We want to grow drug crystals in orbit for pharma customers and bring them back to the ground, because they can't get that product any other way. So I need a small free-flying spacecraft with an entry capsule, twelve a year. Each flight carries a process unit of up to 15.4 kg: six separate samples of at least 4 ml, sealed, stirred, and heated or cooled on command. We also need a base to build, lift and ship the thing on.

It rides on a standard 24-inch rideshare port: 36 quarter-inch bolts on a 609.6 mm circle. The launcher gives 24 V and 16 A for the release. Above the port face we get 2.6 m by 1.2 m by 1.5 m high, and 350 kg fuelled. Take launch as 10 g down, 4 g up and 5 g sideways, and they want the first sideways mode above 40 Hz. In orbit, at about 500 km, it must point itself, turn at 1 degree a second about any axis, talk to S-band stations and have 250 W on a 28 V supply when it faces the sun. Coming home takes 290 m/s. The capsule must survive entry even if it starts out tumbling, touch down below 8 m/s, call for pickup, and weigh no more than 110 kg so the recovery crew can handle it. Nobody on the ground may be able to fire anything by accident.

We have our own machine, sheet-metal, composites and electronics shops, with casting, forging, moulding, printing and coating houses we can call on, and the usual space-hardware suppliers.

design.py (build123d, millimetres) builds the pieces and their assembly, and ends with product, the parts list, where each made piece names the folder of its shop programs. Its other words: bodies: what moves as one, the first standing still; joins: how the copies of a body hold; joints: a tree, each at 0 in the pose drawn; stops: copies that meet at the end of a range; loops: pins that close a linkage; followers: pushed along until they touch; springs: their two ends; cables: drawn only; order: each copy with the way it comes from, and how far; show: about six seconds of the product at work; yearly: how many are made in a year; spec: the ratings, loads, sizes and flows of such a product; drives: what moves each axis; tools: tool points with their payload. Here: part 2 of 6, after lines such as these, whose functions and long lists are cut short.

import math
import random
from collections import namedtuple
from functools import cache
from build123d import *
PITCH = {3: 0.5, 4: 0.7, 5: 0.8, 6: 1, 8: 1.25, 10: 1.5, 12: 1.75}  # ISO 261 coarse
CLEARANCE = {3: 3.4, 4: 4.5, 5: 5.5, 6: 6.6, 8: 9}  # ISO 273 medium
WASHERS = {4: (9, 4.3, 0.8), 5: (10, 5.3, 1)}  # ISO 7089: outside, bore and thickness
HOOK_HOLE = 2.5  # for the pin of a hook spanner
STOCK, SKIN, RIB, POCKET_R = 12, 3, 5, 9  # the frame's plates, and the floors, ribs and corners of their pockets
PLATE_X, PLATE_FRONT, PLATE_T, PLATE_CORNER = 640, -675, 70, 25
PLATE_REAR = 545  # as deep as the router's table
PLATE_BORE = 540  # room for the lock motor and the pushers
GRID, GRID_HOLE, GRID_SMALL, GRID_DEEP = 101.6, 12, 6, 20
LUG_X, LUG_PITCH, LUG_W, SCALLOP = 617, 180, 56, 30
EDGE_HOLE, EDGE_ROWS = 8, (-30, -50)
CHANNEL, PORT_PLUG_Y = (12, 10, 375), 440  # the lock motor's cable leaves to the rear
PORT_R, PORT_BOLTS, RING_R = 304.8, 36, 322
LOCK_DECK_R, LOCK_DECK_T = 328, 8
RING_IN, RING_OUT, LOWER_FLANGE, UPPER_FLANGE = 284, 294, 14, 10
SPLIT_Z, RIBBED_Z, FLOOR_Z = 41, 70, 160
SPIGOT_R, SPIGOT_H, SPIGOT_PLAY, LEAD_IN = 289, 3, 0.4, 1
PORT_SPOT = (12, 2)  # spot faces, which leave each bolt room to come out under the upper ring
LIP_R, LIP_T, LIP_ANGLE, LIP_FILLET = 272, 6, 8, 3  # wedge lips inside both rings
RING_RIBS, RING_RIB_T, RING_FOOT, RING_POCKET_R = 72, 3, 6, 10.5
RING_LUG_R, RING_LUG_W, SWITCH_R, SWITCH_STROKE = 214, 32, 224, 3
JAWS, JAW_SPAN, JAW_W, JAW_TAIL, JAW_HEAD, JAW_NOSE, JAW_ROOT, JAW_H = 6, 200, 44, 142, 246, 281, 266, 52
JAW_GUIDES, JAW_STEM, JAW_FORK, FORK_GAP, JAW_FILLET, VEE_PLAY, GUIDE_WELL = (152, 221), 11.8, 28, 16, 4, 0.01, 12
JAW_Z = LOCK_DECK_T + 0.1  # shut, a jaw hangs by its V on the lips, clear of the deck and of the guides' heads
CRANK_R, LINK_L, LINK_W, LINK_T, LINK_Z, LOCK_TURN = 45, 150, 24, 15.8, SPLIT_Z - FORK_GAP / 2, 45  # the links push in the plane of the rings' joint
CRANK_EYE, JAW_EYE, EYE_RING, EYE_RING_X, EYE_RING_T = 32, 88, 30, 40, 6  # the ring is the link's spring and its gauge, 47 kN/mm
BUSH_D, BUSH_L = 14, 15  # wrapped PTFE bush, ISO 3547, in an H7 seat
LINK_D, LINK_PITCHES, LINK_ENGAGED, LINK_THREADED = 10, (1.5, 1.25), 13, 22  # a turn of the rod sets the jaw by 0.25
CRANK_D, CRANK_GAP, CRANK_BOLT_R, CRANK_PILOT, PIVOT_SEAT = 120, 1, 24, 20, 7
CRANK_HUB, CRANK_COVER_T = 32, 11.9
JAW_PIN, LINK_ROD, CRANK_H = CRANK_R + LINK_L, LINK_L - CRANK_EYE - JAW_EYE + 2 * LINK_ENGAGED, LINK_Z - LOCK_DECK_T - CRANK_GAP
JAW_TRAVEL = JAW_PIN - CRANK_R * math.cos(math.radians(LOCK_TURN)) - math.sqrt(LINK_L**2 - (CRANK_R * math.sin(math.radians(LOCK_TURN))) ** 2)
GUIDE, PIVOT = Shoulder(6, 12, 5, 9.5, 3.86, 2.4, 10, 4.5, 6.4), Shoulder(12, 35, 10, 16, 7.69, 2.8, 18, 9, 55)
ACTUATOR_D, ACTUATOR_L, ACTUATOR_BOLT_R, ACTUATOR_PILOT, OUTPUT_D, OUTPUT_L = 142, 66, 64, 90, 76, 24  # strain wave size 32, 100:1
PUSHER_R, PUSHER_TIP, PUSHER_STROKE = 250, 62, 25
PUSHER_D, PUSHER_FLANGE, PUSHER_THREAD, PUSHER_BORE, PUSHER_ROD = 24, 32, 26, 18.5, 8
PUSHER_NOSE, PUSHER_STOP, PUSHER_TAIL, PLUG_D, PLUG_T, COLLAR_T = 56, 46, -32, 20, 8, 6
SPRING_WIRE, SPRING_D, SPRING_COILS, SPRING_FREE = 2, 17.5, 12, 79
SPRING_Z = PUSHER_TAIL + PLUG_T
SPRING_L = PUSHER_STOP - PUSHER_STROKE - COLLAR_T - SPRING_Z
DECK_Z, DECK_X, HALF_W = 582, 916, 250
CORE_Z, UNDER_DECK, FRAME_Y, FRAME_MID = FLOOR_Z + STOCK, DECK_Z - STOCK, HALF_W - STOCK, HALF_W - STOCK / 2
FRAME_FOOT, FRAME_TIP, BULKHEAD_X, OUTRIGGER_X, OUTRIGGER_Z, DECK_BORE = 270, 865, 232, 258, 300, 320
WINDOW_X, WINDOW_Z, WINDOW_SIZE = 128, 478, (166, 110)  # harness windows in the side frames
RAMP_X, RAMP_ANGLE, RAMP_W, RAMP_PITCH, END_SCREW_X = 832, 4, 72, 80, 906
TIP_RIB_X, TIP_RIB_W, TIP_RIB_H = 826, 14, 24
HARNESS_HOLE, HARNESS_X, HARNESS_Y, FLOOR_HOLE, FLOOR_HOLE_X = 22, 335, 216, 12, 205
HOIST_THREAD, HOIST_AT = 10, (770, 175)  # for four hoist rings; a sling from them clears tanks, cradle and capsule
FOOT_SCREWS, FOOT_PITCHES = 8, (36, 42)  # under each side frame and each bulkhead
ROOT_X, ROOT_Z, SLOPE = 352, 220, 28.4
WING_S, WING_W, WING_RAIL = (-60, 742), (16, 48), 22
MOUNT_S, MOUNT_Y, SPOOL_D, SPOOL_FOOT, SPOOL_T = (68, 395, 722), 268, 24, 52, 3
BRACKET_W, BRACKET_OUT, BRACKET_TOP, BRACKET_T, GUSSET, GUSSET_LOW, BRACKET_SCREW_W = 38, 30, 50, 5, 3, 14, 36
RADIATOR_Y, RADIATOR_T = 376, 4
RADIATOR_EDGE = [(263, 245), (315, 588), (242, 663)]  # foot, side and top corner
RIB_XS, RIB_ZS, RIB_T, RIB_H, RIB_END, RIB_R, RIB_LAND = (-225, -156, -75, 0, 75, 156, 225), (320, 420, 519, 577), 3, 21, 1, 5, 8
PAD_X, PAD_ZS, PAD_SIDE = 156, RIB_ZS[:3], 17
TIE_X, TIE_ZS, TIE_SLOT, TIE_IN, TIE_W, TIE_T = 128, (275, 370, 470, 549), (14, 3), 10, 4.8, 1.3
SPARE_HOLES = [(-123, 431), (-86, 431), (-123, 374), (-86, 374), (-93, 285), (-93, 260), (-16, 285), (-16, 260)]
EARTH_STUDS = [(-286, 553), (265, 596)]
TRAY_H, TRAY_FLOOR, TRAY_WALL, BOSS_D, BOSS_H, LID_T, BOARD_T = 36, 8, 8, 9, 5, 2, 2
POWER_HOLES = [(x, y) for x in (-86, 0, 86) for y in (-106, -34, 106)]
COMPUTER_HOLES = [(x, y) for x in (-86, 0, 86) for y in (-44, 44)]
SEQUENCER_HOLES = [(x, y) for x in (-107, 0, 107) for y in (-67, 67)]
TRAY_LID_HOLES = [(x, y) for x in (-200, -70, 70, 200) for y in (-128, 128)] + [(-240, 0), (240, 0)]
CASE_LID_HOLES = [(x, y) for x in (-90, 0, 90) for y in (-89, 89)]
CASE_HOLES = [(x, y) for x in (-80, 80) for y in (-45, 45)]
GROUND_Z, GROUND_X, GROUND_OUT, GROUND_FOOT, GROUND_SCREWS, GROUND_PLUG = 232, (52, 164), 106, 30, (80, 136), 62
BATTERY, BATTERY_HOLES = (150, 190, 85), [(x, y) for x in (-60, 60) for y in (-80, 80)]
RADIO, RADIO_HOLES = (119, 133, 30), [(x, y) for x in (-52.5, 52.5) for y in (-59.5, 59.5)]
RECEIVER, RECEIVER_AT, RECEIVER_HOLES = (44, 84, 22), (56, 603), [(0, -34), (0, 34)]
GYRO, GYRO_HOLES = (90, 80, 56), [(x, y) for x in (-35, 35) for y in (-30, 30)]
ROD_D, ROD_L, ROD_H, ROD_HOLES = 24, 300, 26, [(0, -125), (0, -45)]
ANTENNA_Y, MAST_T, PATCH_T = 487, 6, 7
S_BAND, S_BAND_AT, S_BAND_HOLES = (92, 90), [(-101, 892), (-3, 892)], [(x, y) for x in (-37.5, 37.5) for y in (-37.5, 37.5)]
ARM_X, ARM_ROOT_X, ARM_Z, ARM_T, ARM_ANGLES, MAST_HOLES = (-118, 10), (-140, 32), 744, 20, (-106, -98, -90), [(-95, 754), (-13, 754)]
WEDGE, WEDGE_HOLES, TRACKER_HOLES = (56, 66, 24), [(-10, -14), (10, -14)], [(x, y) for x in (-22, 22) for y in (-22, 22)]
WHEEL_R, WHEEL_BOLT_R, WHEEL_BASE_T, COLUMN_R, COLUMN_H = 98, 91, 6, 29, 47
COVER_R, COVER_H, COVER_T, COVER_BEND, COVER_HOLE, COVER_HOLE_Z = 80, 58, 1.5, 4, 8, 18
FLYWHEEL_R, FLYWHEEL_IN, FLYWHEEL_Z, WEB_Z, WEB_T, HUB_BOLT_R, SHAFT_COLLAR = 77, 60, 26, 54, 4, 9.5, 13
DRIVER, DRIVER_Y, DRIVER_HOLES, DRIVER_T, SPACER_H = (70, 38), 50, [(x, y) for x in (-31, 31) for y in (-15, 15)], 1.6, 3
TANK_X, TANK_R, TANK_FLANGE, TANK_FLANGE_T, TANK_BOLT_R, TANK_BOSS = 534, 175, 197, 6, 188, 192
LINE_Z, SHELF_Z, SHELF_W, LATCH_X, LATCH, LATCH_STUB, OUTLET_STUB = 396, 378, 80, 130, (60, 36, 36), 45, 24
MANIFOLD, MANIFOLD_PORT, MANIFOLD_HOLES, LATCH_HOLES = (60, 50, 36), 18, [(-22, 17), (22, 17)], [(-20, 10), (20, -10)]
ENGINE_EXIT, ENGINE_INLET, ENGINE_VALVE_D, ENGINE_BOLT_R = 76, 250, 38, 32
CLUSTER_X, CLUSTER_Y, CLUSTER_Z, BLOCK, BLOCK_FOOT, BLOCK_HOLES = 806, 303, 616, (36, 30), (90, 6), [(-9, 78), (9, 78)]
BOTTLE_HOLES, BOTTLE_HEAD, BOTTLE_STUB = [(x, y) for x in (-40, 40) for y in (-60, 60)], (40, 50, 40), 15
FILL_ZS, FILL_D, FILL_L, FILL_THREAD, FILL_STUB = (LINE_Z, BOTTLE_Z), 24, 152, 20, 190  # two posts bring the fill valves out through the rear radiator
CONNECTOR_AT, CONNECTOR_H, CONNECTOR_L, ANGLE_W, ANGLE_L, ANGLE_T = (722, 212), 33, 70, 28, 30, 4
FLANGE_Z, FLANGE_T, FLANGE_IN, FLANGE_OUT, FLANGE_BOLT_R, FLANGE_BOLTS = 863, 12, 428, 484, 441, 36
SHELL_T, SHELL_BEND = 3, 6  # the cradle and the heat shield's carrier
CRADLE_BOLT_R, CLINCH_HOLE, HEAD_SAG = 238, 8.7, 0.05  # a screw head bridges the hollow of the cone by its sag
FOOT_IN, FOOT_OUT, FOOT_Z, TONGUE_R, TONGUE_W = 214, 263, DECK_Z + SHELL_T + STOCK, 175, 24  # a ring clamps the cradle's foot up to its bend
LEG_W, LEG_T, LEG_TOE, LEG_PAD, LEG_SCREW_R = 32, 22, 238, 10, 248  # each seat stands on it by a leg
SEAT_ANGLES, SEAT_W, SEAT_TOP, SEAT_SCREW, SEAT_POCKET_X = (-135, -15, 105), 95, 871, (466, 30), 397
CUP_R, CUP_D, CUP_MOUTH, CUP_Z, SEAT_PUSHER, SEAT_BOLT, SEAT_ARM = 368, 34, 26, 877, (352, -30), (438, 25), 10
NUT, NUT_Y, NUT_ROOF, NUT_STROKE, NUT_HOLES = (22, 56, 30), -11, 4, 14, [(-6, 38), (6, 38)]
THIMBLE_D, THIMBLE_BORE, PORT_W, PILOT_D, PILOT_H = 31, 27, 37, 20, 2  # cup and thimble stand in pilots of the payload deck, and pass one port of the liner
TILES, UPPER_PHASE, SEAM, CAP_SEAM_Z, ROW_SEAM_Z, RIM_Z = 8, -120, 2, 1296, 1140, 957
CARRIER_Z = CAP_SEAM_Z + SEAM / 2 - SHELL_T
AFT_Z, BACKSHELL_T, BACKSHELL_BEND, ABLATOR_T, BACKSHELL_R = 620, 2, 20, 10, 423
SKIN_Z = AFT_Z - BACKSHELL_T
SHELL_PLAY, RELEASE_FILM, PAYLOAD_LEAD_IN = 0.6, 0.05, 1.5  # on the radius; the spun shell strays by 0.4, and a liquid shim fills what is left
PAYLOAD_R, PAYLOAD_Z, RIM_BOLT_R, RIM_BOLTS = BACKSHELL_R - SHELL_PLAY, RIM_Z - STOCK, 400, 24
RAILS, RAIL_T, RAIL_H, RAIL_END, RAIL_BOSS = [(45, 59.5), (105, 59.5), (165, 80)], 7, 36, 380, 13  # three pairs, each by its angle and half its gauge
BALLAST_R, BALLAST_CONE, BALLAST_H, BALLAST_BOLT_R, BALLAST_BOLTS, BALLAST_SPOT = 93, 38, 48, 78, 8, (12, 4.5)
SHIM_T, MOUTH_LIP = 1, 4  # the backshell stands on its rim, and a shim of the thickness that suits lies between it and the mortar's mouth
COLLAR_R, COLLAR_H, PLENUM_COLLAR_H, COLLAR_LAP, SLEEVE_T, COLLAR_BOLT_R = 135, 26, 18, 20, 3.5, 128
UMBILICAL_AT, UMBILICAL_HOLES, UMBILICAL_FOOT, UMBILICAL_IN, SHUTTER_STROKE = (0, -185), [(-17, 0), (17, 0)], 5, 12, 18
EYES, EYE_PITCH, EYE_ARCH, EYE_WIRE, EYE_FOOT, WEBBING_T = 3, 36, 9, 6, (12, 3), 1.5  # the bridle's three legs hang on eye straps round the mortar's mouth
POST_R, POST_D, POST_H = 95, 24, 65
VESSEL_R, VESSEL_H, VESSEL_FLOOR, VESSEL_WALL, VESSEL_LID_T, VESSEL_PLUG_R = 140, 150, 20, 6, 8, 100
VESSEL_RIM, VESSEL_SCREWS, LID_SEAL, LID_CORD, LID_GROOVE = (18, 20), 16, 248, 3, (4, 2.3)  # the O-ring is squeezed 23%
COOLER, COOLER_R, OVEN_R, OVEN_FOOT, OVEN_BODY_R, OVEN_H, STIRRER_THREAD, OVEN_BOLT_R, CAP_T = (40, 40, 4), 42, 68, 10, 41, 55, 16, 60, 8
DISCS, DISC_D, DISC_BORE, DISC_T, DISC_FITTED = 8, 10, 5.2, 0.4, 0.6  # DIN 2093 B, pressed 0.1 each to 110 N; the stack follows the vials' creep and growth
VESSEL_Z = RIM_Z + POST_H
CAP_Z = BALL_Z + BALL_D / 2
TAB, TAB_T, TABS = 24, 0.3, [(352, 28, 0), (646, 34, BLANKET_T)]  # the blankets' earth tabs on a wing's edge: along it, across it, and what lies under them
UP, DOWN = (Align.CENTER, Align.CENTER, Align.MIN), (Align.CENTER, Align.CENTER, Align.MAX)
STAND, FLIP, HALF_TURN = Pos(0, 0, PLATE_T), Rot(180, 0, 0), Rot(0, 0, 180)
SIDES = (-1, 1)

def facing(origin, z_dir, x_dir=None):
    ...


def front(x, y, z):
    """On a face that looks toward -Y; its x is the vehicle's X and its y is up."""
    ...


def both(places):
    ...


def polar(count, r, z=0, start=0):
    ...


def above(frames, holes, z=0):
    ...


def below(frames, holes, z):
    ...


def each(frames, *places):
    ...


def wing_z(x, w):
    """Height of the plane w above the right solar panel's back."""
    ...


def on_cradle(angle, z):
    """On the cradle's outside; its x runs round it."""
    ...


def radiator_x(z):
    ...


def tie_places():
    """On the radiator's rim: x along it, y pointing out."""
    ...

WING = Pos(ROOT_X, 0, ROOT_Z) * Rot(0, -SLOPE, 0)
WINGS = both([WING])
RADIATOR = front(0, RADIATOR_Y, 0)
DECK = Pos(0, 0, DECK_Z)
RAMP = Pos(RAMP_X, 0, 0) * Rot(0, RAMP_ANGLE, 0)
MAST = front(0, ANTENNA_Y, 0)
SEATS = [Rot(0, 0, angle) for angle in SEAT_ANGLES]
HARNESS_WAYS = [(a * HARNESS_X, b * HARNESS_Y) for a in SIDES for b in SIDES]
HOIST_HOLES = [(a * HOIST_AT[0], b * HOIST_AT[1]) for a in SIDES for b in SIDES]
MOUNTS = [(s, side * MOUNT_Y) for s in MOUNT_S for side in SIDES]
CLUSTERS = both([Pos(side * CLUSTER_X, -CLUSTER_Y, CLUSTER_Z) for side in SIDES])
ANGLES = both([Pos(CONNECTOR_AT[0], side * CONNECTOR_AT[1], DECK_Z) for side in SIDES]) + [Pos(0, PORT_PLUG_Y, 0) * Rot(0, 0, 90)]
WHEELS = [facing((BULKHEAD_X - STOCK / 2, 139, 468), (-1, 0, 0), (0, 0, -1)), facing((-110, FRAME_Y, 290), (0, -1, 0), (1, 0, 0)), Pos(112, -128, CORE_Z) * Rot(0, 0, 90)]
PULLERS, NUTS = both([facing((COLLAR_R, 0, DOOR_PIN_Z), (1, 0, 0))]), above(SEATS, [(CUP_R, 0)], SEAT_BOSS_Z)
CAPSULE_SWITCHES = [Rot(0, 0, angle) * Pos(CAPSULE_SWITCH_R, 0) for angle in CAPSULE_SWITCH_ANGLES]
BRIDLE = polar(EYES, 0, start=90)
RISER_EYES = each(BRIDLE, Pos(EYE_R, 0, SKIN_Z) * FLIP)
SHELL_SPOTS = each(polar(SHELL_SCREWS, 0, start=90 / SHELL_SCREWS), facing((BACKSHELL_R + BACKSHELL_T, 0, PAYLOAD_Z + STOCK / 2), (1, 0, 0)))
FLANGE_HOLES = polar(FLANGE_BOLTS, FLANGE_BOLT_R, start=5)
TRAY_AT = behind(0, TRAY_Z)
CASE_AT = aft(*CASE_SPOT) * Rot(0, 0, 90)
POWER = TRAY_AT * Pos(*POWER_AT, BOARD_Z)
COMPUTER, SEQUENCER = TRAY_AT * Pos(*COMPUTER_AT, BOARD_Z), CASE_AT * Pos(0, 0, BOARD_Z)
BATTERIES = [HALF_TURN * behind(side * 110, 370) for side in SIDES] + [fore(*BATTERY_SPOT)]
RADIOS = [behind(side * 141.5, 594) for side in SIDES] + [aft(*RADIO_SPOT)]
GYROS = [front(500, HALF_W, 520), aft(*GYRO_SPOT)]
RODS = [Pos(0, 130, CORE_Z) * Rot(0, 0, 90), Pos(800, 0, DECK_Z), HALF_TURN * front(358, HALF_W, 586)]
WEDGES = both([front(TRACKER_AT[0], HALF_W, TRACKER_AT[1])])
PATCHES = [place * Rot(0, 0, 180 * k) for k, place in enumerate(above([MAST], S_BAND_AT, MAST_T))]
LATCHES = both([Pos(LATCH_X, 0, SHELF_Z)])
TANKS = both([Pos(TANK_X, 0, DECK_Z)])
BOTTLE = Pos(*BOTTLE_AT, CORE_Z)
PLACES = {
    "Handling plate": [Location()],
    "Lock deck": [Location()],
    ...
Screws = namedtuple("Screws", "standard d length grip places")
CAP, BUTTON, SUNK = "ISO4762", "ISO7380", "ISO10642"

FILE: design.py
FLOOR_ANGLES = (12.5, 27.5, 47.5, 67.5, 82.5)
FOOT_ROW = [k - (FOOT_SCREWS - 1) / 2 for k in range(FOOT_SCREWS)]
PORT_GRIP = LOCK_DECK_T + LOWER_FLANGE - PORT_SPOT[1]
SCREWS = {
    "Port screw": Screws(CAP, 6, 30, PORT_GRIP, polar(PORT_BOLTS, PORT_R, PORT_GRIP, 5)),
    "Motor screw": Screws(SUNK, 6, 20, LOCK_DECK_T, polar(8, ACTUATOR_BOLT_R, LOCK_DECK_T)),
    "Crank screw": Screws(CAP, 8, 40, CRANK_H, polar(JAWS, CRANK_BOLT_R, LINK_Z)),
    "Ring screw": Screws(CAP, 6, 18, RING_FOOT, polar(PORT_BOLTS, PORT_R, RIBBED_Z + RING_FOOT, 5)),
    "Floor screw": Screws(CAP, 6, 25, STOCK, both([Rot(0, 0, side * a) * Pos(RING_OUT - 3, 0, CORE_Z) for a in FLOOR_ANGLES for side in SIDES])),
    "Foot screw": Screws(CAP, 6, 25, STOCK, both(below([Pos(0, 0, CORE_Z)], [spot for k in FOOT_ROW for spot in ((k * FOOT_PITCHES[0], -FRAME_MID), (BULKHEAD_X, k * FOOT_PITCHES[1]))], STOCK))),
    "Bulkhead screw": Screws(CAP, 5, 20, STOCK, both([front(side * BULKHEAD_X, HALF_W, z) for side in SIDES for z in (215, 315, 420, 540)])),
    "Outrigger screw": Screws(CAP, 5, 20, STOCK, both(below([front(0, HALF_W, 0)], [(side * OUTRIGGER_X, z) for side in SIDES for z in (340, 450, 525)], STOCK))),
    "Shelf screw": Screws(CAP, 5, 20, STOCK, both([facing((BULKHEAD_X + STOCK / 2, side * 25, SHELF_Z - STOCK / 2), (1, 0, 0)) for side in SIDES])),
    "Wing screw": Screws(CAP, 5, 40, WING_W[1] - WING_W[0], below(WINGS, [(s, side * FRAME_MID) for s in (0, 130, 235, 340, 450, 540) for side in SIDES], -WING_W[0])),
    "Deck screw": Screws(CAP, 5, 20, STOCK, both(above([DECK], [(side * x, -FRAME_MID) for side in SIDES for x in (190, 400, 520, 640, 754)] + [(TIP_RIB_X, y) for y in (-140, 0, 140)]))),
    "Deck centre screw": Screws(SUNK, 5, 20, STOCK, both(above([DECK], [(BULKHEAD_X, y) for y in (-190, -100, 100, 190)]))),
    "Deck end screw": Screws(CAP, 5, 14, 5, both(above([DECK], [(END_SCREW_X, (k - 2.5) * RAMP_PITCH) for k in range(6)], 5 - STOCK))),
    "Tip rib screw": Screws(CAP, 4, 20, STOCK, both([front(side * TIP_RIB_X, HALF_W, UNDER_DECK - 12) for side in SIDES])),
    "Radiator screw": Screws(CAP, 4, 14, RADIATOR_T + WASHERS[4][2], each(PLACES["Radiator washer"], Pos(0, 0, WASHERS[4][2]))),
    "Earth screw": Screws(CAP, 4, 8, RADIATOR_T, above([RADIATOR], EARTH_STUDS, RADIATOR_T)),
    "Tab screw": Screws(CAP, 4, 10, TAB_T, each(PLACES["Earth tab"], Pos(0, 0, TAB_T))),
    "Tray screw": Screws(CAP, 4, 12, RADIATOR_T + WASHERS[4][2], each(PLACES["Tray washer"], Pos(0, 0, WASHERS[4][2]))),
    "Radio screw": Screws(CAP, 4, 12, RADIATOR_T, below(RADIOS[:2], RADIO_HOLES, RADIATOR_T) + below(PLACES["Navigation receiver"], RECEIVER_HOLES, RADIATOR_T)),
    "Battery screw": Screws(CAP, 4, 12, RADIATOR_T, below(BATTERIES[:2], BATTERY_HOLES, RADIATOR_T)),
    "Arm screw": Screws(BUTTON, 5, 12, SHELL_T + HEAD_SAG, below([on_cradle(angle, ARM_Z + 13) for angle in ARM_ANGLES], [(0, 0)], SHELL_T + HEAD_SAG)),
    "Board screw": Screws(BUTTON, 3, 8, BOARD_T, above([POWER], POWER_HOLES, BOARD_T) + above([COMPUTER], COMPUTER_HOLES, BOARD_T) + above([SEQUENCER], SEQUENCER_HOLES, BOARD_T)),
    "Ground screw": Screws(CAP, 4, 14, ANGLE_T, [front(x, HALF_W + ANGLE_T, GROUND_Z + GROUND_FOOT - 8) for x in GROUND_SCREWS]),
    "Lid screw": Screws(BUTTON, 3, 8, LID_T, above([TRAY_AT], TRAY_LID_HOLES, TRAY_H + LID_T) + above([CASE_AT], CASE_LID_HOLES, TRAY_H + LID_T)),
    "Gyro screw": Screws(CAP, 4, 20, STOCK, below(GYROS[:1], GYRO_HOLES, STOCK)),
    "Rod screw": Screws(CAP, 4, 20, STOCK, below(RODS, ROD_HOLES, STOCK)),
    "Wedge screw": Screws(CAP, 4, 20, STOCK, below(WEDGES, WEDGE_HOLES, STOCK)),
    "Tracker screw": Screws(CAP, 3, 10, 4, above(PLACES["Star tracker"], TRACKER_HOLES, 4)),
    "Mast screw": Screws(SUNK, 5, 16, MAST_T, above([MAST], MAST_HOLES, MAST_T)),
    "Patch screw": Screws(BUTTON, 3, 12, PATCH_T, above(PATCHES, S_BAND_HOLES, PATCH_T)),
    "Antenna screw": Screws(BUTTON, 5, 14, PATCH_T + WASHERS[5][2], each(PLACES["Antenna washer"], Pos(0, 0, WASHERS[5][2]))),
    "Sun block screw": Screws(CAP, 3, 12, MAST_T, below(PLACES["Sun sensor block"], [(-9, -10), (9, -10)], MAST_T)),
    "Wheel screw": Screws(CAP, 5, 16, WHEEL_BASE_T + COVER_T, each(WHEELS, *polar(6, WHEEL_BOLT_R, WHEEL_BASE_T + COVER_T))),
    "Driver screw": Screws(BUTTON, 3, 10, SPACER_H + DRIVER_T, above(PLACES["Wheel driver board"], DRIVER_HOLES, DRIVER_T)),
    "Shaft screw": Screws(BUTTON, 6, 10, 1.9, below(PLACES["Wheel washer"], [(0, 0)], 0)),
    "Flywheel screw": Screws(BUTTON, 3, 10, WEB_T, each(WHEELS, *polar(3, HUB_BOLT_R, WEB_Z + WEB_T))),
    "Tank screw": Screws(CAP, 5, 16, TANK_FLANGE_T, each(TANKS, *polar(12, TANK_BOLT_R, TANK_FLANGE_T, 15))),
    "Valve screw": Screws(CAP, 4, 20, STOCK, below(LATCHES, LATCH_HOLES, STOCK) + below(PLACES["Manifold"], MANIFOLD_HOLES, STOCK)),
    "Engine screw": Screws(CAP, 5, 16, 5, [place * FLIP for place in polar(4, ENGINE_BOLT_R, FLOOR_Z - 5, 45)]),
    "Bottle screw": Screws(CAP, 4, 20, STOCK, below([BOTTLE], BOTTLE_HOLES, STOCK)),
    "Block screw": Screws(CAP, 5, 16, BLOCK_FOOT[1], above(CLUSTERS, BLOCK_HOLES, DECK_Z - CLUSTER_Z + BLOCK_FOOT[1])),
    "Angle screw": Screws(CAP, 4, 12, ANGLE_T, above(ANGLES, [(20, -7), (20, 7)], ANGLE_T)),
    "Bracket screw": Screws(CAP, 5, 14, BRACKET_T, above(PLACES["Panel bracket"], [(-8, BRACKET_SCREW_W), (8, BRACKET_SCREW_W)], BRACKET_T)),
    "Panel screw": Screws(CAP, 6, 16, BRACKET_T, above(WINGS, MOUNTS, SPOOL_T + BRACKET_T)),
    "Cradle screw": Screws(CAP, 6, 25, FOOT_Z - DECK_Z, polar(24, CRADLE_BOLT_R, FOOT_Z, 7.5)),
    "Leg screw": Screws(CAP, 8, 35, FOOT_Z + LEG_PAD - DECK_Z, above(SEATS, [(LEG_SCREW_R, 0)], FOOT_Z + LEG_PAD)),
    "Nut screw": Screws(CAP, 4, 40, NUT[2], below(NUTS, NUT_HOLES, NUT[2])),
    "Umbilical screw": Screws(CAP, 4, 14, UMBILICAL_FOOT, above(PLACES["Umbilical plug"], UMBILICAL_HOLES, UMBILICAL_FOOT)),
    "Flange screw": Screws(BUTTON, 6, 20, FLANGE_T, each([Pos(0, 0, FLANGE_Z)], *FLANGE_HOLES)),
    "Seat screw": Screws(SUNK, 6, 20, FLANGE_T, above(SEATS, [(SEAT_SCREW[0], side * SEAT_SCREW[1]) for side in SIDES], FLANGE_Z)),
    "Seat bolt": Screws(CAP, 6, 16, SEAT_ARM, below(SEATS, [(SEAT_BOLT[0], side * SEAT_BOLT[1]) for side in SIDES], FLANGE_T + SEAT_ARM - FLANGE_Z)),
    "Ballast screw": Screws(BUTTON, 6, 16, SHELL_T, polar(BALLAST_BOLTS, BALLAST_BOLT_R, CARRIER_Z + SHELL_T)),
    "Rim screw": Screws(CAP, 6, 20, STOCK, [place * FLIP for place in polar(RIM_BOLTS, RIM_BOLT_R, PAYLOAD_Z, 7.5)]),
    "Cup screw": Screws(CAP, 8, 25, STOCK - PILOT_H, above(SEATS, [(CUP_R, 0)], RIM_Z)),
    "Thimble screw": Screws(CAP, 5, 16, STOCK - PILOT_H, above(SEATS, [SEAT_PUSHER], RIM_Z)),
    "Shell screw": Screws(CAP, 4, 12, BACKSHELL_T + SHELL_PLAY, SHELL_SPOTS),
    "Canister screw": Screws(CAP, 5, 25, STOCK, polar(8, COLLAR_BOLT_R, RIM_Z, 22.5)),
    "Backshell screw": Screws(BUTTON, 5, 12, BACKSHELL_T + SHIM_T, each(BRIDLE, Pos(-COLLAR_BOLT_R, 0, SKIN_Z) * FLIP)),
    "Eye screw": Screws(BUTTON, 5, 16, EYE_FOOT[1] + BACKSHELL_T + SHIM_T, above(RISER_EYES, [(0, side * EYE_PITCH / 2) for side in SIDES], EYE_FOOT[1])),
    "Equipment screw": Screws(CAP, 4, 20, STOCK, below(GYROS[1:], GYRO_HOLES, STOCK)),
    "Rail screw": Screws(CAP, 4, 45, RAIL_H, below(BATTERIES[2:], BATTERY_HOLES, RAIL_H) + below(RADIOS[2:], RADIO_HOLES, RAIL_H) + below([CASE_AT], CASE_HOLES, RAIL_H)),
    "Post screw": Screws(CAP, 6, 90, STOCK + POST_H, [place * FLIP for place in polar(4, POST_R, PAYLOAD_Z, 45)]),
    "Cap screw": Screws(CAP, 5, 90, CAP_Z + CAP_T + DISCS * DISC_FITTED - VESSEL_Z - VESSEL_FLOOR, each(PLACES["Cap spring"], Pos(0, 0, DISCS * DISC_FITTED))),
    "Vessel screw": Screws(CAP, 4, 16, VESSEL_LID_T, polar(VESSEL_SCREWS, VESSEL_R - 5, VESSEL_Z + VESSEL_H + VESSEL_LID_T, 180 / VESSEL_SCREWS)),
}
PLACES.update({name: joint.places for name, joint in SCREWS.items()})

# Dowelled joints. Each place lies in the joint's face; the pin is pressed so deep into the piece under it, and slides into the other.
# In a slotted joint, the second pin of each pair slides into a slot that points at the first
Dowels = namedtuple("Dowels", "d length deep places slotted", defaults=[False])
DOWEL_PLAY, DOWEL_SLOT, DOWEL_END_ROOM = 0.02, 2, 1.5
DOWELS = {
    "Ring dowel": Dowels(6, 12, 6, polar(2, PORT_R, RIBBED_Z), slotted=True),
    "Floor dowel": Dowels(5, 16, 9, polar(2, RING_OUT - 3, FLOOR_Z, 180 / RING_RIBS), slotted=True),
    "Frame dowel": Dowels(4, 16, 8, both([Pos(side * FOOT_PITCHES[0], -FRAME_MID, CORE_Z) for side in SIDES])),
    "Deck dowel": Dowels(4, 16, 9, both([Pos(320, -FRAME_MID, UNDER_DECK)]), slotted=True),
    "Cradle dowel": Dowels(6, 20, 8, polar(2, CRADLE_BOLT_R, DECK_Z), slotted=True),
    "Seat dowel": Dowels(4, 12, 6, above(SEATS, [(SEAT_SCREW[0] - 10, side * 14) for side in SIDES], FLANGE_Z - FLANGE_T), slotted=True),
    "Wedge dowel": Dowels(3, 12, 7, above(WEDGES, [(side * 10, 8) for side in SIDES])),
    "Switch striker": Dowels(4, 36, 8, each(CAPSULE_SWITCHES, Pos(0, 0, FOOT_Z))),
}
PLACES.update({name: each(joint.places, Pos(0, 0, -joint.deep)) for name, joint in DOWELS.items()})


# Features that many pieces share


def seen_from(piece, name, copies=1):
    """The places of name in the coordinates of piece: of its first copy, or of several if they carry different things."""
    return [frame.inverse() * place for frame in PLACES[piece][:copies] for place in PLACES[name]]


def bore(d, deep):
    Cylinder(d / 2, deep, align=DOWN, mode=Mode.SUBTRACT)


def drilled(d, deep):
    """A blind passage that ends in the drill's point."""
    bore(d, deep)
    with Locations((0, 0, -deep)):
        Cone(0, d / 2, 0.3 * d, align=DOWN, mode=Mode.SUBTRACT)


def tapped(d, deep, pitch=None):
    """A blind thread, with the core hole that the tap needs under it."""
    pitch = pitch or PITCH[d]
    bore(d, deep)
    bore(d - pitch, deep + 2 * pitch)


def clear(piece, *names, copies=1, deep=None):
    """Clearance holes for those screws, with countersinks where they need them."""
    for name in names:
        joint = SCREWS[name]
        with Locations(*seen_from(piece, name, copies)):
            bore(CLEARANCE[joint.d], deep or joint.grip)
            if joint.standard == SUNK:
                Cone(CLEARANCE[joint.d] / 2, 1.12 * joint.d, 1.12 * joint.d - CLEARANCE[joint.d] / 2, align=DOWN, mode=Mode.SUBTRACT)


def tap(piece, *names, copies=1, through=None):
    """Threads for those screws: blind, or right through a wall of that thickness."""
    for name in names:
        joint = SCREWS[name]
        with Locations(*[place * Pos(0, 0, -joint.grip) for place in seen_from(piece, name, copies)]):
            if through:
                bore(joint.d, through)
            else:
                tapped(joint.d, math.ceil(joint.length - joint.grip + 1.5 * PITCH[joint.d]))


def dowel_seats(piece, *names):
    for name in names:
        joint = DOWELS[name]
        with Locations(*each(seen_from(piece, name), Pos(0, 0, joint.deep))):
            bore(joint.d, joint.deep + DOWEL_END_ROOM)


def dowel_holes(piece, *names, through=None):
    """The sliding fits for those dowels: blind, or right through a wall of that thickness."""
    for name in names:
        joint = DOWELS[name]
        places, deep = each(seen_from(piece, name), Pos(0, 0, joint.deep) * FLIP), through or joint.length - joint.deep + DOWEL_END_ROOM
        with Locations(*places[::2] if joint.slotted else places):
            bore(joint.d + DOWEL_PLAY, deep)
        if joint.slotted:
            for first, second in zip(places[::2], places[1::2]):
                with BuildSketch(Plane(origin=second.position, x_dir=first.position - second.position, z_dir=Plane(second).z_dir)) as slot:
                    SlotCenterToCenter(DOWEL_SLOT, joint.d + DOWEL_PLAY)
                extrude(slot.sketch, -deep, mode=Mode.SUBTRACT)


def section(*points):
    """Half a round piece's section, as radius and height."""
    with BuildSketch(Plane.XZ) as sketch:
        Polygon(*points, align=None)
    return sketch.sketch


def spun(mandrel, bend, wall):
    """The section of a shell that lies on that mandrel."""
    with BuildSketch(Plane.XZ) as sketch:
        with BuildLine():
            FilletPolyline(*mandrel, radius=bend)
            offset(amount=wall, side=Side.RIGHT)
        make_face()
    return sketch.sketch


def round_corners(sketch, radius, *points):
    fillet([sketch.vertices().sort_by_distance(point)[0] for point in points], radius)


def sharp_corners(sketch):
    """The vertices at which a sketch's outlines kink."""
    kinks = []
    for wire in sketch.wires():
        edges = wire.order_edges()
        kinks += [edge @ 1 for edge, after in zip(edges, edges[1:] + edges[:1]) if (edge % 1).get_angle(after % 0) > 1]
    return [sketch.vertices().sort_by_distance(kink)[0] for kink in kinks]


def lands(piece, *names, copies=1, r=7):
    """The circles of full thickness that those screws need in a pocketed plate."""
    spots = [place.position for name in names for place in seen_from(piece, name, copies)]
    return [(spot.X, spot.Y, r) for spot in spots if abs(spot.Z) < 40]


def pockets(xs, ys, keep=(), within=math.inf, z=0):
    """Lightening pockets between ribs at xs and ys, inside a radius, less those that would cut a circle of keep."""
    with BuildSketch(Plane.XY.offset(z)) as sketch:
        for x0, x1 in zip(xs, xs[1:]):
            for y0, y1 in zip(ys, ys[1:]):
                x, y, a, b = (x0 + x1) / 2, (y0 + y1) / 2, (x1 - x0 - RIB) / 2, (y1 - y0 - RIB) / 2
                gaps = [math.hypot(max(abs(u - x) - a + POCKET_R, 0), max(abs(v - y) - b + POCKET_R, 0)) - POCKET_R - r for u, v, r in keep]
                if min(gaps, default=1) > 0 and math.hypot(abs(x) + a, abs(y) + b) < within:
                    with Locations((x, y)):
                        RectangleRounded(2 * a, 2 * b, POCKET_R)
    return sketch.sketch


def steps(start, end, count):
    return [start + (end - start) * k / count for k in range(count + 1)]


# Stand and launch ring


def grid_holes(shift):
    """The plate's hole grid outside the launch ring: the large threads, or with a shift the small ones between them."""
    lines = [(k + 0.5 + shift) * GRID for k in range(-7, 7)]
    return [(x, y) for x in lines for y in lines
            if abs(x) < PLATE_X - 60 and PLATE_FRONT + 50 < y < PLATE_REAR - 30 and math.hypot(x, y) > LOCK_DECK_R + 20]


@cache
def make_handling_plate():
    lugs = [(k - 3.5) * LUG_PITCH for k in range(7)]
    with BuildPart() as plate:
        with BuildSketch():
            with Locations((0, (PLATE_FRONT + PLATE_REAR) / 2)):
                RectangleRounded(2 * PLATE_X, PLATE_REAR - PLATE_FRONT, PLATE_CORNER)
            with Locations(*[(side * PLATE_X, y + LUG_PITCH / 2) for side in SIDES for y in lugs[:-1]]):
                RectangleRounded(2 * SCALLOP, LUG_PITCH - LUG_W, PLATE_CORNER, mode=Mode.SUBTRACT)
            Circle(PLATE_BORE / 2, mode=Mode.SUBTRACT)
        extrude(amount=-PLATE_T)
        with Locations(*grid_holes(0), *[(side * LUG_X, y) for side in SIDES for y in lugs]):
            tapped(GRID_HOLE, GRID_DEEP)
        with Locations(*grid_holes(0.5)):
            tapped(GRID_SMALL, GRID_DEEP / 2)
        edge = [(k - 11.5) * GRID / 2 for k in range(24)]
        with Locations(*[front(x, -PLATE_FRONT, z) for z, xs in zip(EDGE_ROWS, (edge, edge[2:5] + edge[-5:-2])) for x in xs]):
            tapped(EDGE_HOLE, 2 * EDGE_HOLE)
        with BuildSketch():
            with Locations((0, CHANNEL[2] / 2)):
                SlotOverall(CHANNEL[2], CHANNEL[0], rotation=90)
        extrude(amount=-CHANNEL[1], mode=Mode.SUBTRACT)
        tap("Handling plate", "Port screw", "Angle screw")
    return plate.part


@cache
def make_lock_deck():
    with BuildPart() as deck:
        with BuildSketch():
            Circle(LOCK_DECK_R)
            with PolarLocations(160, JAWS):
                Circle(52, mode=Mode.SUBTRACT)  # lightening holes
        extrude(amount=LOCK_DECK_T)
        Hole(ACTUATOR_PILOT / 2)
        with PolarLocations(PUSHER_R, JAWS):
            Hole(PUSHER_THREAD / 2)
        with Locations(*PLACES["Guide screw"]):
            bore(GUIDE.thread, LOCK_DECK_T)
        clear("Lock deck", "Port screw", "Motor screw", deep=LOCK_DECK_T + LOWER_FLANGE)
    return deck.part


def lip(r):
    """Thickness of a ring's wedge lip at that radius."""
    return LIP_T + (r - LIP_R) * math.tan(math.radians(LIP_ANGLE))

@cache
def make_lower_ring():
    foot, flange, root = LOCK_DECK_T, LOCK_DECK_T + LOWER_FLANGE, (RING_IN, SPLIT_Z - lip(RING_IN))
    with BuildPart() as ring:
        with BuildSketch(Plane.XZ) as half:
            Polygon((RING_IN, foot), (RING_R, foot), (RING_R, flange), (RING_OUT, flange), (RING_OUT, SPLIT_Z + SPIGOT_H), (SPIGOT_R + LEAD_IN, SPLIT_Z + SPIGOT_H),
                    (SPIGOT_R, SPLIT_Z + SPIGOT_H - LEAD_IN), (SPIGOT_R, SPLIT_Z), (LIP_R, SPLIT_Z), (LIP_R, SPLIT_Z - LIP_T), root, align=None)
            round_corners(half, LIP_FILLET, root)
        revolve(axis=Axis.Z)
        with Locations(*PLACES["Port screw"]):
            Cylinder(PORT_SPOT[0] / 2, PORT_SPOT[1], align=UP, mode=Mode.SUBTRACT)
        clear("Lower ring", "Port screw")
    return ring.part


@cache
def make_upper_ring():
    flange, spigot, root = RIBBED_Z - UPPER_FLANGE, SPIGOT_R - SPIGOT_PLAY, (RING_IN, SPLIT_Z + lip(RING_IN))
    with BuildPart() as ring:
        with BuildSketch(Plane.XZ) as half:
            Polygon((LIP_R, SPLIT_Z), (spigot - LEAD_IN, SPLIT_Z), (spigot, SPLIT_Z + LEAD_IN), (spigot, SPLIT_Z + SPIGOT_H + 0.3), (RING_OUT, SPLIT_Z + SPIGOT_H + 0.3),
                    (RING_OUT, flange), (RING_R, flange), (RING_R, RIBBED_Z), (RING_IN, RIBBED_Z), root, (LIP_R, SPLIT_Z + LIP_T), align=None)
            round_corners(half, LIP_FILLET, root)
        revolve(axis=Axis.Z)
        tap("Upper ring", "Ring screw", through=UPPER_FLANGE)
        dowel_seats("Upper ring", "Ring dowel")
    return ring.part


@cache
def make_ribbed_ring():
    height, half, back = FLOOR_Z - RIBBED_Z, math.radians(180 / RING_RIBS), RING_OUT + 2
    with BuildPart() as ring:
        with BuildSketch():
            Circle(RING_R)
            Circle(RING_IN, mode=Mode.SUBTRACT)
        extrude(amount=height)
        with BuildSketch(mode=Mode.PRIVATE) as bay:
            Polygon(*[(x, side * (x * math.tan(half) - RING_RIB_T / 2)) for x, side in ((back, -1), (RING_R + 2, -1), (RING_R + 2, 1), (back, 1))], align=None)
            fillet(bay.vertices().group_by(Axis.X)[0], RING_POCKET_R)
        with BuildSketch(Plane.XY.offset(RING_FOOT)):
            with PolarLocations(0, RING_RIBS):
                add(bay.sketch)
        extrude(amount=height, mode=Mode.SUBTRACT)
        with BuildSketch() as lugs:  # for the pushers and the switches
            Circle(RING_IN + 2)
            Circle(RING_IN, mode=Mode.SUBTRACT)
            with PolarLocations(RING_LUG_R, JAWS):
                RectangleRounded(RING_IN - RING_LUG_R + 6, RING_LUG_W, 5, align=(Align.MIN, Align.CENTER))
            fillet([v for v in lugs.vertices() if abs(math.hypot(v.X, v.Y) - RING_IN) < 0.01 and abs(v.Y) > 1], 11)
        extrude(amount=RING_FOOT)
        with PolarLocations(SWITCH_R, 2):
            Hole(4)
        clear("Ribbed ring", "Ring screw")
        tap("Ribbed ring", "Floor screw")
        dowel_holes("Ribbed ring", "Ring dowel", through=RING_FOOT)
        dowel_seats("Ribbed ring", "Floor dowel")
    return ring.part


def pivot_seat():
    """A pivot's shoulder stands in a reamed seat, so that its thread takes no bending."""
    bore(PIVOT.d, PIVOT_SEAT)
    bore(PIVOT.thread, LINK_Z)


@cache
def make_clamp_jaw():
    """An arch on a guided stem. Its V lies on the lips of both rings along its whole length, and its fork takes the link in line with the V."""
    mid, seat, mouth = SPLIT_Z - JAW_Z, LINK_Z - JAW_Z, JAW_PIN - JAW_FORK / 2
    flank = [(r, lip(r) + VEE_PLAY) for r in (JAW_ROOT, JAW_NOSE + 1)]
    guides = [(x + JAW_TRAVEL / 2, 0) for x in JAW_GUIDES]
    with BuildPart() as jaw:
        with BuildSketch() as plan:
            Circle(JAW_NOSE)
            Circle(JAW_HEAD, mode=Mode.SUBTRACT)
            Rectangle(JAW_NOSE, JAW_SPAN, align=(Align.MIN, Align.CENTER), mode=Mode.INTERSECT)
            with Locations((mouth, 0)):
                Rectangle(JAW_HEAD + 5 - mouth, JAW_W, align=(Align.MIN, Align.CENTER))
            round_corners(plan, 9, *[(JAW_HEAD, side * JAW_W / 2) for side in SIDES])
        extrude(amount=JAW_H)
        with Locations((JAW_TAIL, 0)):
            Box(mouth - JAW_TAIL, JAW_W, JAW_STEM, align=(Align.MIN, Align.CENTER, Align.MIN))
        with Locations((JAW_PIN, 0, seat)):
            Box(JAW_FORK, JAW_W, FORK_GAP, align=UP, mode=Mode.SUBTRACT)
            Cylinder(PIVOT.d / 2, JAW_H, align=UP, mode=Mode.SUBTRACT)
            pivot_seat()
        with BuildSketch(Plane.XZ) as vee:
            Polygon(*[(r, mid - half) for r, half in flank], *[(r, mid + half) for r, half in reversed(flank)], align=None)
            fillet(vee.vertices().group_by(Axis.X)[0], JAW_FILLET)
        revolve(axis=Axis.Z, mode=Mode.SUBTRACT)
        with BuildSketch(), Locations(*guides):
            SlotCenterToCenter(JAW_TRAVEL + 1, GUIDE.d + 0.1)
        extrude(amount=JAW_STEM, mode=Mode.SUBTRACT)
        with BuildSketch(Plane.XY.offset(JAW_STEM)), Locations(guides[1]):
            SlotCenterToCenter(JAW_TRAVEL + 1, GUIDE_WELL)  # for the outer guide's head
        extrude(amount=JAW_H, mode=Mode.SUBTRACT)
    return jaw.part


CRANK_MOUTH, JAW_MOUTH = (facing((length, 0, LINK_T / 2), (1, 0, 0)) for length in (CRANK_EYE, JAW_EYE))


@cache
def make_crank_eye():
    with BuildPart() as eye:
        with BuildSketch():
            Circle(LINK_W / 2)
            Rectangle(CRANK_EYE, LINK_W, align=(Align.MIN, Align.CENTER))
        extrude(amount=LINK_T)
        Hole(BUSH_D / 2)
        with Locations(CRANK_MOUTH):
            tapped(LINK_D, LINK_ENGAGED + 4, LINK_PITCHES[0])
    return eye.part


@cache
def make_jaw_eye():
    """The link is lengthened until this ring measures 0.21 less with the lock shut than open. It keeps the jaw pressed as the lips bed in and the temperature changes."""
    with BuildPart() as eye:
        with BuildSketch() as outline:
            Circle(LINK_W / 2)
            Rectangle(JAW_EYE, LINK_W, align=(Align.MIN, Align.CENTER))
            with Locations((EYE_RING_X, 0)):
                Circle(EYE_RING)
            round_corners(outline, 6.5, *[(EYE_RING_X + a * EYE_RING, b * LINK_W / 2) for a in SIDES for b in SIDES])
            with Locations((EYE_RING_X, 0)):
                Circle(EYE_RING - EYE_RING_T, mode=Mode.SUBTRACT)
        extrude(amount=LINK_T)
        Hole(BUSH_D / 2)
        with Locations(JAW_MOUTH):
            tapped(LINK_D, LINK_ENGAGED + 4, LINK_PITCHES[1])
    return eye.part


@cache
def make_pivot_bush():
    with BuildPart() as bush:
        Cylinder(BUSH_D / 2, BUSH_L, align=UP)
        chamfer(bush.edges().filter_by(GeomType.CIRCLE), 0.3)
        Hole(PIVOT.d / 2)
    return bush.part


@cache
def make_lock_link():
    """A coarse thread at one end and a fine one at the other. It is set by a tommy bar while the lock is open, and locked by its nut."""
    r = LINK_D / 2
    with BuildPart() as link:
        revolve(section((0, 0), (r - 0.8, 0), (r, 0.8), (r, LINK_ROD - 0.8), (r - 0.8, LINK_ROD), (0, LINK_ROD)), Axis.Z)
        with Locations(facing((0, r, LINK_ROD / 2), (0, 1, 0))):
            bore(3, LINK_D)
    return link.part


@cache
def make_lock_crank():
    """Shut, its links stand at dead centre, and their forces cancel in it."""
    with BuildPart() as crank:
        Cylinder(CRANK_D / 2, CRANK_H, align=UP)
        Hole(CRANK_PILOT / 2)
        with Locations(*polar(JAWS, CRANK_R, CRANK_H, 180 / JAWS)):
            pivot_seat()
        clear("Lock crank", "Crank screw")
    return crank.part


@cache
def make_crank_cover():
    """It holds the pivots' upper ends, so that they are loaded in double shear."""
    way, hub, r, top = CRANK_PILOT / 2, CRANK_HUB / 2, CRANK_D / 2, FORK_GAP + CRANK_COVER_T
    with BuildPart() as cover:
        revolve(section((way, 0), (hub, 0), (hub, FORK_GAP), (r, FORK_GAP), (r, top - 1), (r - 1, top), (way, top)), Axis.Z)
        with Locations(*polar(JAWS, CRANK_R, top, 180 / JAWS)):
            bore(PIVOT.d, CRANK_COVER_T)
    return cover.part


@cache
def make_lock_motor():
    r, pilot, output = ACTUATOR_D / 2, ACTUATOR_PILOT / 2 - 0.03, OUTPUT_D / 2 + 0.1
    with BuildPart() as motor:
        revolve(section((0, -ACTUATOR_L), (r - 12, -ACTUATOR_L), (r - 10, 2 - ACTUATOR_L), (r - 10, -30), (r, -28), (r, 0), (pilot, 0), (pilot, 4), (pilot - 1, 5),
                        (output, 5), (output, -OUTPUT_L), (0, -OUTPUT_L)), Axis.Z)
        with Locations(*polar(8, ACTUATOR_BOLT_R)):
            bore(6, 15)
    return motor.part


@cache
def make_lock_motor_shaft():
    """The output flange, in the actuator's cross roller bearing."""
    face, r, pilot = LOCK_DECK_T + CRANK_GAP, OUTPUT_D / 2, CRANK_PILOT / 2 - 0.02
    with BuildPart() as shaft:
        revolve(section((0, -OUTPUT_L), (r, -OUTPUT_L), (r, face), (pilot, face), (pilot, face + 4), (pilot - 1, face + 5), (0, face + 5)), Axis.Z)
        with Locations(*polar(JAWS, CRANK_BOLT_R, face)):
            bore(8, 18)
    return shaft.part


@cache
def make_pusher_housing():
    body, flange, thread, room = PUSHER_D / 2, PUSHER_FLANGE / 2, PUSHER_THREAD / 2, PUSHER_BORE / 2
    with BuildPart() as housing:
        revolve(section((PUSHER_ROD / 2, PUSHER_NOSE), (body - 1, PUSHER_NOSE), (body, PUSHER_NOSE - 1), (body, 6), (flange, 6), (flange, 0),
                        (body - 0.2, 0), (body - 0.2, -3), (thread, -3), (thread, -13), (body, -14), (body, PUSHER_TAIL),
                        (PLUG_D / 2, PUSHER_TAIL), (PLUG_D / 2, SPRING_Z + 3), (room, SPRING_Z + 3), (room, PUSHER_STOP), (PUSHER_ROD / 2, PUSHER_STOP)), Axis.Z)
        with Locations(facing((flange, 0, 3), (1, 0, 0))):
            drilled(HOOK_HOLE, 3)
    return housing.part


@cache
def make_pusher_plunger():
    rod, collar, guide, seat = PUSHER_ROD / 2 - 0.03, PUSHER_BORE / 2 - 0.25, SPRING_D / 2 - SPRING_WIRE - 0.75, SPRING_Z + SPRING_L
    with BuildPart() as plunger:
        revolve(section((0, PUSHER_TIP), (rod - 0.5, PUSHER_TIP), (rod, PUSHER_TIP - 0.5), (rod, seat + COLLAR_T), (collar, seat + COLLAR_T),
                        (collar, seat), (guide, seat), (guide, seat - 29), (guide - 1, seat - 30), (0, seat - 30)), Axis.Z)
    return plunger.part


@cache
def make_pusher_spring():
    with BuildPart() as spring:
        Cylinder(SPRING_D / 2, SPRING_L, align=UP)
        Hole(SPRING_D / 2 - SPRING_WIRE)
    return spring.part


@cache
def make_pusher_plug():
    with BuildPart() as plug:
        revolve(section((0, 0), (PLUG_D / 2, 0), (PLUG_D / 2, PLUG_T - 1), (PLUG_D / 2 - 1, PLUG_T), (0, PLUG_T)), Axis.Z)
        with GridLocations(7, 1, 2, 1):
            Hole(1.25)  # for a pin spanner; they vent the housing
    return plug.part


@cache
def make_separation_switch():
    """A threaded barrel."""
    stop = 16 - SWITCH_STROKE
    with BuildPart() as switch:
        revolve(section((2.03, 8), (4, 8), (4, 85), (0, 85), (0, 20), (3.1, 20), (3.1, stop), (2.03, stop)), Axis.Z)
    return switch.part


@cache
def make_switch_plunger():
    with BuildPart() as plunger:
        revolve(section((0, 0), (1.5, 0), (2, 0.5), (2, 16), (3, 16), (3, 18), (0, 18)), Axis.Z)
    return plunger.part


# Frame


@cache
def make_floor():
    keep = lands("Floor", "Foot screw", "Floor screw", "Wheel screw", "Rod screw", "Bottle screw") + [(0, 0, ENGINE_BOLT_R + 8)] + [(side * FLOOR_HOLE_X, 0, 9) for side in SIDES]
    with BuildPart() as floor:
        Cylinder(RING_R, STOCK, align=UP)
        Hole(ENGINE_VALVE_D / 2 + 1)
        with PolarLocations(FLOOR_HOLE_X, 2):
            Hole(FLOOR_HOLE / 2)  # for the switches' cables
        extrude(pockets(steps(-FRAME_Y + 8, FRAME_Y - 8, 8), steps(-FRAME_Y + 8, FRAME_Y - 8, 8), keep, RING_IN), STOCK - SKIN, mode=Mode.SUBTRACT)
        clear("Floor", "Foot screw", "Floor screw", "Rod screw", "Bottle screw")
        tap("Floor", "Wheel screw", "Engine screw", through=STOCK)
        dowel_holes("Floor", "Floor dowel", through=STOCK)
        dowel_seats("Floor", "Frame dowel")
    return floor.part


@cache
def make_side_frame():
    """One for front and rear."""
    top = WING_W[1]
    half = [(FRAME_FOOT, CORE_Z), (FRAME_FOOT, wing_z(FRAME_FOOT, top)), (FRAME_TIP, wing_z(FRAME_TIP, top)), (FRAME_TIP, UNDER_DECK)]
    keep = lands("Side frame", "Wheel screw", "Gyro screw", "Rod screw", "Wedge screw", "Ground screw", copies=2) + [(-MANIFOLD_PORT, z, FILL_THREAD) for z in FILL_ZS] + [(0, LINE_Z, 10)]
    with BuildPart() as frame:
        with BuildSketch() as outline:
            Polygon(*half, *[(-x, z) for x, z in reversed(half)], align=None)
            round_corners(outline, POCKET_R, *[(side * FRAME_FOOT, half[1][1]) for side in SIDES])
            with Locations(*[(side * WINDOW_X, WINDOW_Z) for side in SIDES]):
                RectangleRounded(*WINDOW_SIZE, 20, mode=Mode.SUBTRACT)
            with Locations(*[(-MANIFOLD_PORT, z) for z in FILL_ZS]):
                Circle(FILL_THREAD / 2, mode=Mode.SUBTRACT)  # tapped for the fill posts, which stand on the rear frame
            with Locations((0, LINE_Z)):
                Circle(FLOOR_HOLE / 2, mode=Mode.SUBTRACT)  # in front, the nitrogen's supply line passes through
        extrude(amount=STOCK)
        extrude(pockets(steps(-220, 220, 8), steps(CORE_Z + 16, LINE_Z + 18, 4), keep), STOCK - SKIN, mode=Mode.SUBTRACT)
        bays = [(278, 345), (372, 452), (478, 522), (548, 640), (690, 760)]
        with BuildSketch() as pocketed:
            for side in SIDES:
                for x0, x1 in bays:
                    corners = [(side * x0, wing_z(x0, top + 18)), (side * x1, wing_z(x1, top + 18)), (side * x1, UNDER_DECK - 18), (side * x0, UNDER_DECK - 18)]
                    Polygon(*corners[::side], align=None)
            fillet(pocketed.vertices(), POCKET_R)
        extrude(amount=STOCK - SKIN, mode=Mode.SUBTRACT)
        clear("Side frame", "Bulkhead screw", "Outrigger screw", "Tip rib screw")
        clear("Side frame", "Gyro screw", "Rod screw", copies=2)
        clear("Side frame", "Wedge screw")
        tap("Side frame", "Wheel screw", copies=2, through=STOCK)
        tap("Side frame", "Ground screw", through=STOCK)
        tap("Side frame", "Foot screw", "Wing screw", "Deck screw")
        dowel_holes("Side frame", "Frame dowel")
        dowel_seats("Side frame", "Deck dowel", "Wedge dowel")
    return frame.part


@cache
def make_bulkhead():
    keep = lands("Bulkhead", "Wheel screw", "Shelf screw") + [(0, LINE_Z, 14)]
    windows = [(-130, 478, 150, 120), (-130, 240, 150, 90), (130, 240, 150, 90)]
    with BuildPart() as bulkhead:
        with BuildSketch():
            with Locations((0, (CORE_Z + UNDER_DECK) / 2)):
                Rectangle(2 * FRAME_Y, UNDER_DECK - CORE_Z)
            for y, z, width, height in windows:
                with Locations((y, z)):
                    RectangleRounded(width, height, 20, mode=Mode.SUBTRACT)
            with Locations((0, LINE_Z)):
                Circle(10, mode=Mode.SUBTRACT)
        extrude(amount=STOCK)
        for xs, zs in ((steps(-220, 220, 5), (292, 356)), ((-220, -130, -44), (356, 412)), ((-46, 46), (190, 292)), ((-46, 38), (412, 552)), ((72, 204), (420, 516))):
            extrude(pockets(xs, zs, keep, z=SKIN), STOCK, mode=Mode.SUBTRACT)
        clear("Bulkhead", "Shelf screw")
        tap("Bulkhead", "Wheel screw", through=STOCK)
        tap("Bulkhead", "Foot screw", "Bulkhead screw", "Deck centre screw")
    return bulkhead.part


@cache
def make_outrigger():
    """It holds a radiator off the side frame."""
    reach = RADIATOR_Y - HALF_W
    with BuildPart() as outrigger:
        with BuildSketch():
            with Locations((reach / 2, (OUTRIGGER_Z + UNDER_DECK) / 2)):
                Rectangle(reach, UNDER_DECK - OUTRIGGER_Z)
            with Locations((0, LINE_Z)):
                SlotCenterToCenter(36, 24, mode=Mode.SUBTRACT)  # over the feed line
            with Locations((reach / 2, 500)):
                RectangleRounded(reach - 40, 110, 15, mode=Mode.SUBTRACT)
            with Locations((reach / 2 + 12, 372)):
                RectangleRounded(reach - 64, 110, 15, mode=Mode.SUBTRACT)
        extrude(amount=STOCK)
        tap("Outrigger", "Outrigger screw", "Radiator screw")
    return outrigger.part


@cache
def make_valve_shelf():
    with BuildPart() as shelf:
        Box(2 * BULKHEAD_X - STOCK, SHELF_W, STOCK, align=DOWN)
        Hole(10)
        clear("Valve shelf", "Valve screw")
        tap("Valve shelf", "Shelf screw")
    return shelf.part


@cache
def make_wing():
    (s0, s1), (w0, w1) = WING_S, WING_W
    hatch = (TANK_X - ROOT_X) / math.cos(math.radians(SLOPE)) + w1 * math.tan(math.radians(SLOPE))
    ribs = (s0 + 10, 60, hatch - 62, hatch + 62, 410, 520, 630)
    lanes = (WING_RAIL - HALF_W, -145, -62, 62, 145, HALF_W - WING_RAIL)
    with BuildPart() as wing:
        with Locations(((s0 + s1) / 2, 0, w0)):
            Box(s1 - s0, 2 * HALF_W, w1 - w0, align=UP)
        extrude(pockets(ribs, lanes, z=w0), w1 - w0 - SKIN, mode=Mode.SUBTRACT)
        extrude(pockets((ribs[-1] + 45, s1 - 18), lanes, z=w0), w1 - w0 - 14, mode=Mode.SUBTRACT)
        with BuildSketch(Plane.XY.offset(w0)):
            with Locations((hatch, 0)):
                Circle(52)  # to weld the tank's outlet
        extrude(amount=w1 - w0, mode=Mode.SUBTRACT)
        with Locations(WING.inverse() * Pos(DECK_X + 0.5, 0, UNDER_DECK)):
            Box(60, 2 * HALF_W + 2, 40, align=(Align.MAX, Align.CENTER, Align.MIN), mode=Mode.SUBTRACT)  # the land for the deck's end
        with Locations(*[(s, side * y, w1) for s in (690, 726) for y in (120, 190) for side in SIDES]):
            tapped(4, 8)
        with Locations(*[facing((s1, side * y, (w0 + w1) / 2), (1, 0, 0)) for y in (105, 165) for side in SIDES]):
            tapped(4, 8)
        clear("Wing", "Wing screw")
        tap("Wing", "Deck end screw", "Bracket screw", "Tab screw")
    return wing.part


@cache
def make_tip_rib():
    with BuildPart() as rib:
        Box(TIP_RIB_W, 2 * FRAME_Y, TIP_RIB_H, align=DOWN)
        tap("Tip rib", "Deck screw", "Tip rib screw")
    return rib.part


@cache
def make_deck():
    keep = lands("Deck", "Deck screw", "Deck centre screw", "Cradle screw", "Leg screw", "Block screw", "Angle screw", "Rod screw", "Service valve")
    keep += [(side * TANK_X, 0, TANK_BOLT_R + 7) for side in SIDES] + [(0, 0, CRADLE_BOLT_R)] + [(x, y, HARNESS_HOLE / 2 + 3) for x, y in HARNESS_WAYS]
    keep += [(x, y, HOIST_THREAD) for x, y in HOIST_HOLES]
    with BuildPart() as deck:
        with BuildSketch():
            Rectangle(2 * DECK_X, 2 * HALF_W)
            Circle(DECK_BORE / 2, mode=Mode.SUBTRACT)
            with Locations(*[(side * TANK_X, 0) for side in SIDES]):
                Circle(TANK_R + 2, mode=Mode.SUBTRACT)
        extrude(amount=-STOCK)
        for side in SIDES:
            xs = sorted(side * x for x in (242, 315, 380, 455, 534, 613, 670, 735, 785, 818))
            extrude(pockets(xs, steps(-FRAME_Y + 2, FRAME_Y - 2, 10), keep, z=-STOCK), STOCK - SKIN, mode=Mode.SUBTRACT)
        with BuildSketch(*[Plane(place) for place in both([RAMP])]):
            with Locations((DECK_X - RAMP_X, 0)), GridLocations(1, RAMP_PITCH, 1, 6):
                RectangleRounded(2 * (DECK_X - RAMP_X) + 40, RAMP_W, POCKET_R)
        extrude(amount=STOCK, mode=Mode.SUBTRACT)
        with Locations(*HARNESS_WAYS):
            Hole(HARNESS_HOLE / 2)
        with Locations(*HOIST_HOLES):
            Hole(HOIST_THREAD / 2)
        with Locations(*seen_from("Deck", "Deck end screw")):
            Cylinder(5, STOCK, align=UP, mode=Mode.SUBTRACT)
        with Locations(*seen_from("Deck", "Service valve")):
            bore(12, STOCK)
        with Locations(UMBILICAL_AT):
            Hole(8)
        clear("Deck", "Deck screw", "Deck centre screw", "Deck end screw", "Rod screw")
        tap("Deck", "Cradle screw", "Leg screw", "Umbilical screw", "Tank screw", "Block screw", "Angle screw", through=STOCK)
        dowel_holes("Deck", "Deck dowel")
        dowel_seats("Deck", "Cradle dowel")
    return deck.part


def radiator_ribs():
    """Each rib from rim to rim, with the length that stays at full height: start, first and last full point, end."""
    (foot_x, foot_z), (_, _), (_, top_z) = RADIATOR_EDGE
    low, high, wide = RIB_ZS[0] - RIB_LAND, RIB_ZS[-1] + RIB_LAND, RIB_XS[-1] + RIB_LAND
    upright = [[Vector(x, z) for z in (foot_z, low, high, top_z)] for x in RIB_XS]
    level = [[Vector(x, z) for x in (-radiator_x(z), -wide, wide, radiator_x(z))] for z in RIB_ZS]
    return upright + level


def radiator(name, *screws):
    outline = RADIATOR_EDGE + [(-x, z) for x, z in reversed(RADIATOR_EDGE)]
    xs, zs = (-400, *RIB_XS, 400), (200, *RIB_ZS, 700)
    with BuildPart() as panel:
        with BuildSketch():
            Polygon(*outline, align=None)
        extrude(amount=RADIATOR_T + RIB_H)
        with BuildSketch(Plane.XY.offset(RADIATOR_T)) as bays:
            for x0, x1 in zip(xs, xs[1:]):
                for z0, z1 in zip(zs, zs[1:]):
                    with Locations(((x0 + x1) / 2, (z0 + z1) / 2)):
                        Rectangle(x1 - x0 - RIB_T, z1 - z0 - RIB_T)
            with Locations(*[(side * PAD_X, z) for side in SIDES for z in PAD_ZS]):
                Rectangle(PAD_SIDE, PAD_SIDE, rotation=45, mode=Mode.SUBTRACT)
            fillet(bays.vertices(), RIB_R)
        extrude(amount=RIB_H, mode=Mode.SUBTRACT)
        tapers = [(rim, full) for start, first, last, end in radiator_ribs() for rim, full in ((start, first), (end, last))]
        for rim, full in tapers:
            run = (rim - full).length
            with BuildSketch(Plane(origin=full + (0, 0, RADIATOR_T), x_dir=rim - full, z_dir=(rim - full).cross(Vector(0, 0, 1)))):
                Polygon((0, RIB_H), (run + 1, RIB_END - (RIB_H - RIB_END) / run), (run + 1, RIB_H), align=None)
        extrude(amount=RIB_T, both=True, mode=Mode.SUBTRACT)
        with BuildSketch():
            with Locations(*[place * Pos(0, -TIE_IN) for place in tie_places()]):
                SlotOverall(*TIE_SLOT)
        extrude(amount=RADIATOR_T, mode=Mode.SUBTRACT)
        clear(name, "Radiator screw", *screws)
    return panel.part


@cache
def make_front_radiator():
    with BuildPart() as panel:
        add(radiator("Front radiator", "Earth screw", "Tray screw", "Radio screw"))
        with Locations(*SPARE_HOLES):
            Hole(CLEARANCE[4] / 2)
    return panel.part


@cache
def make_rear_radiator():
    with BuildPart() as panel:
        add(radiator("Rear radiator", "Battery screw"))
        with Locations(*[(-MANIFOLD_PORT, z) for z in FILL_ZS]):
            Hole(FILL_D / 2 + 1)
    return panel.part


@cache
def make_blanket_tie():
    span = TIE_IN - TIE_SLOT[1] / 2
    with BuildPart() as tie:
        with BuildSketch(Plane.YZ):
            with Locations((-span / 2, RADIATOR_T / 2)):
                RectangleRounded(span + 2 * TIE_T, RADIATOR_T + 2 * TIE_T, TIE_T)
                Rectangle(span, RADIATOR_T, mode=Mode.SUBTRACT)
        extrude(amount=TIE_W / 2, both=True)
        with Locations((0, 1, RADIATOR_T + 0.5)):
            Box(8, 8, 6, align=UP)  # the ratchet head
    return tie.part
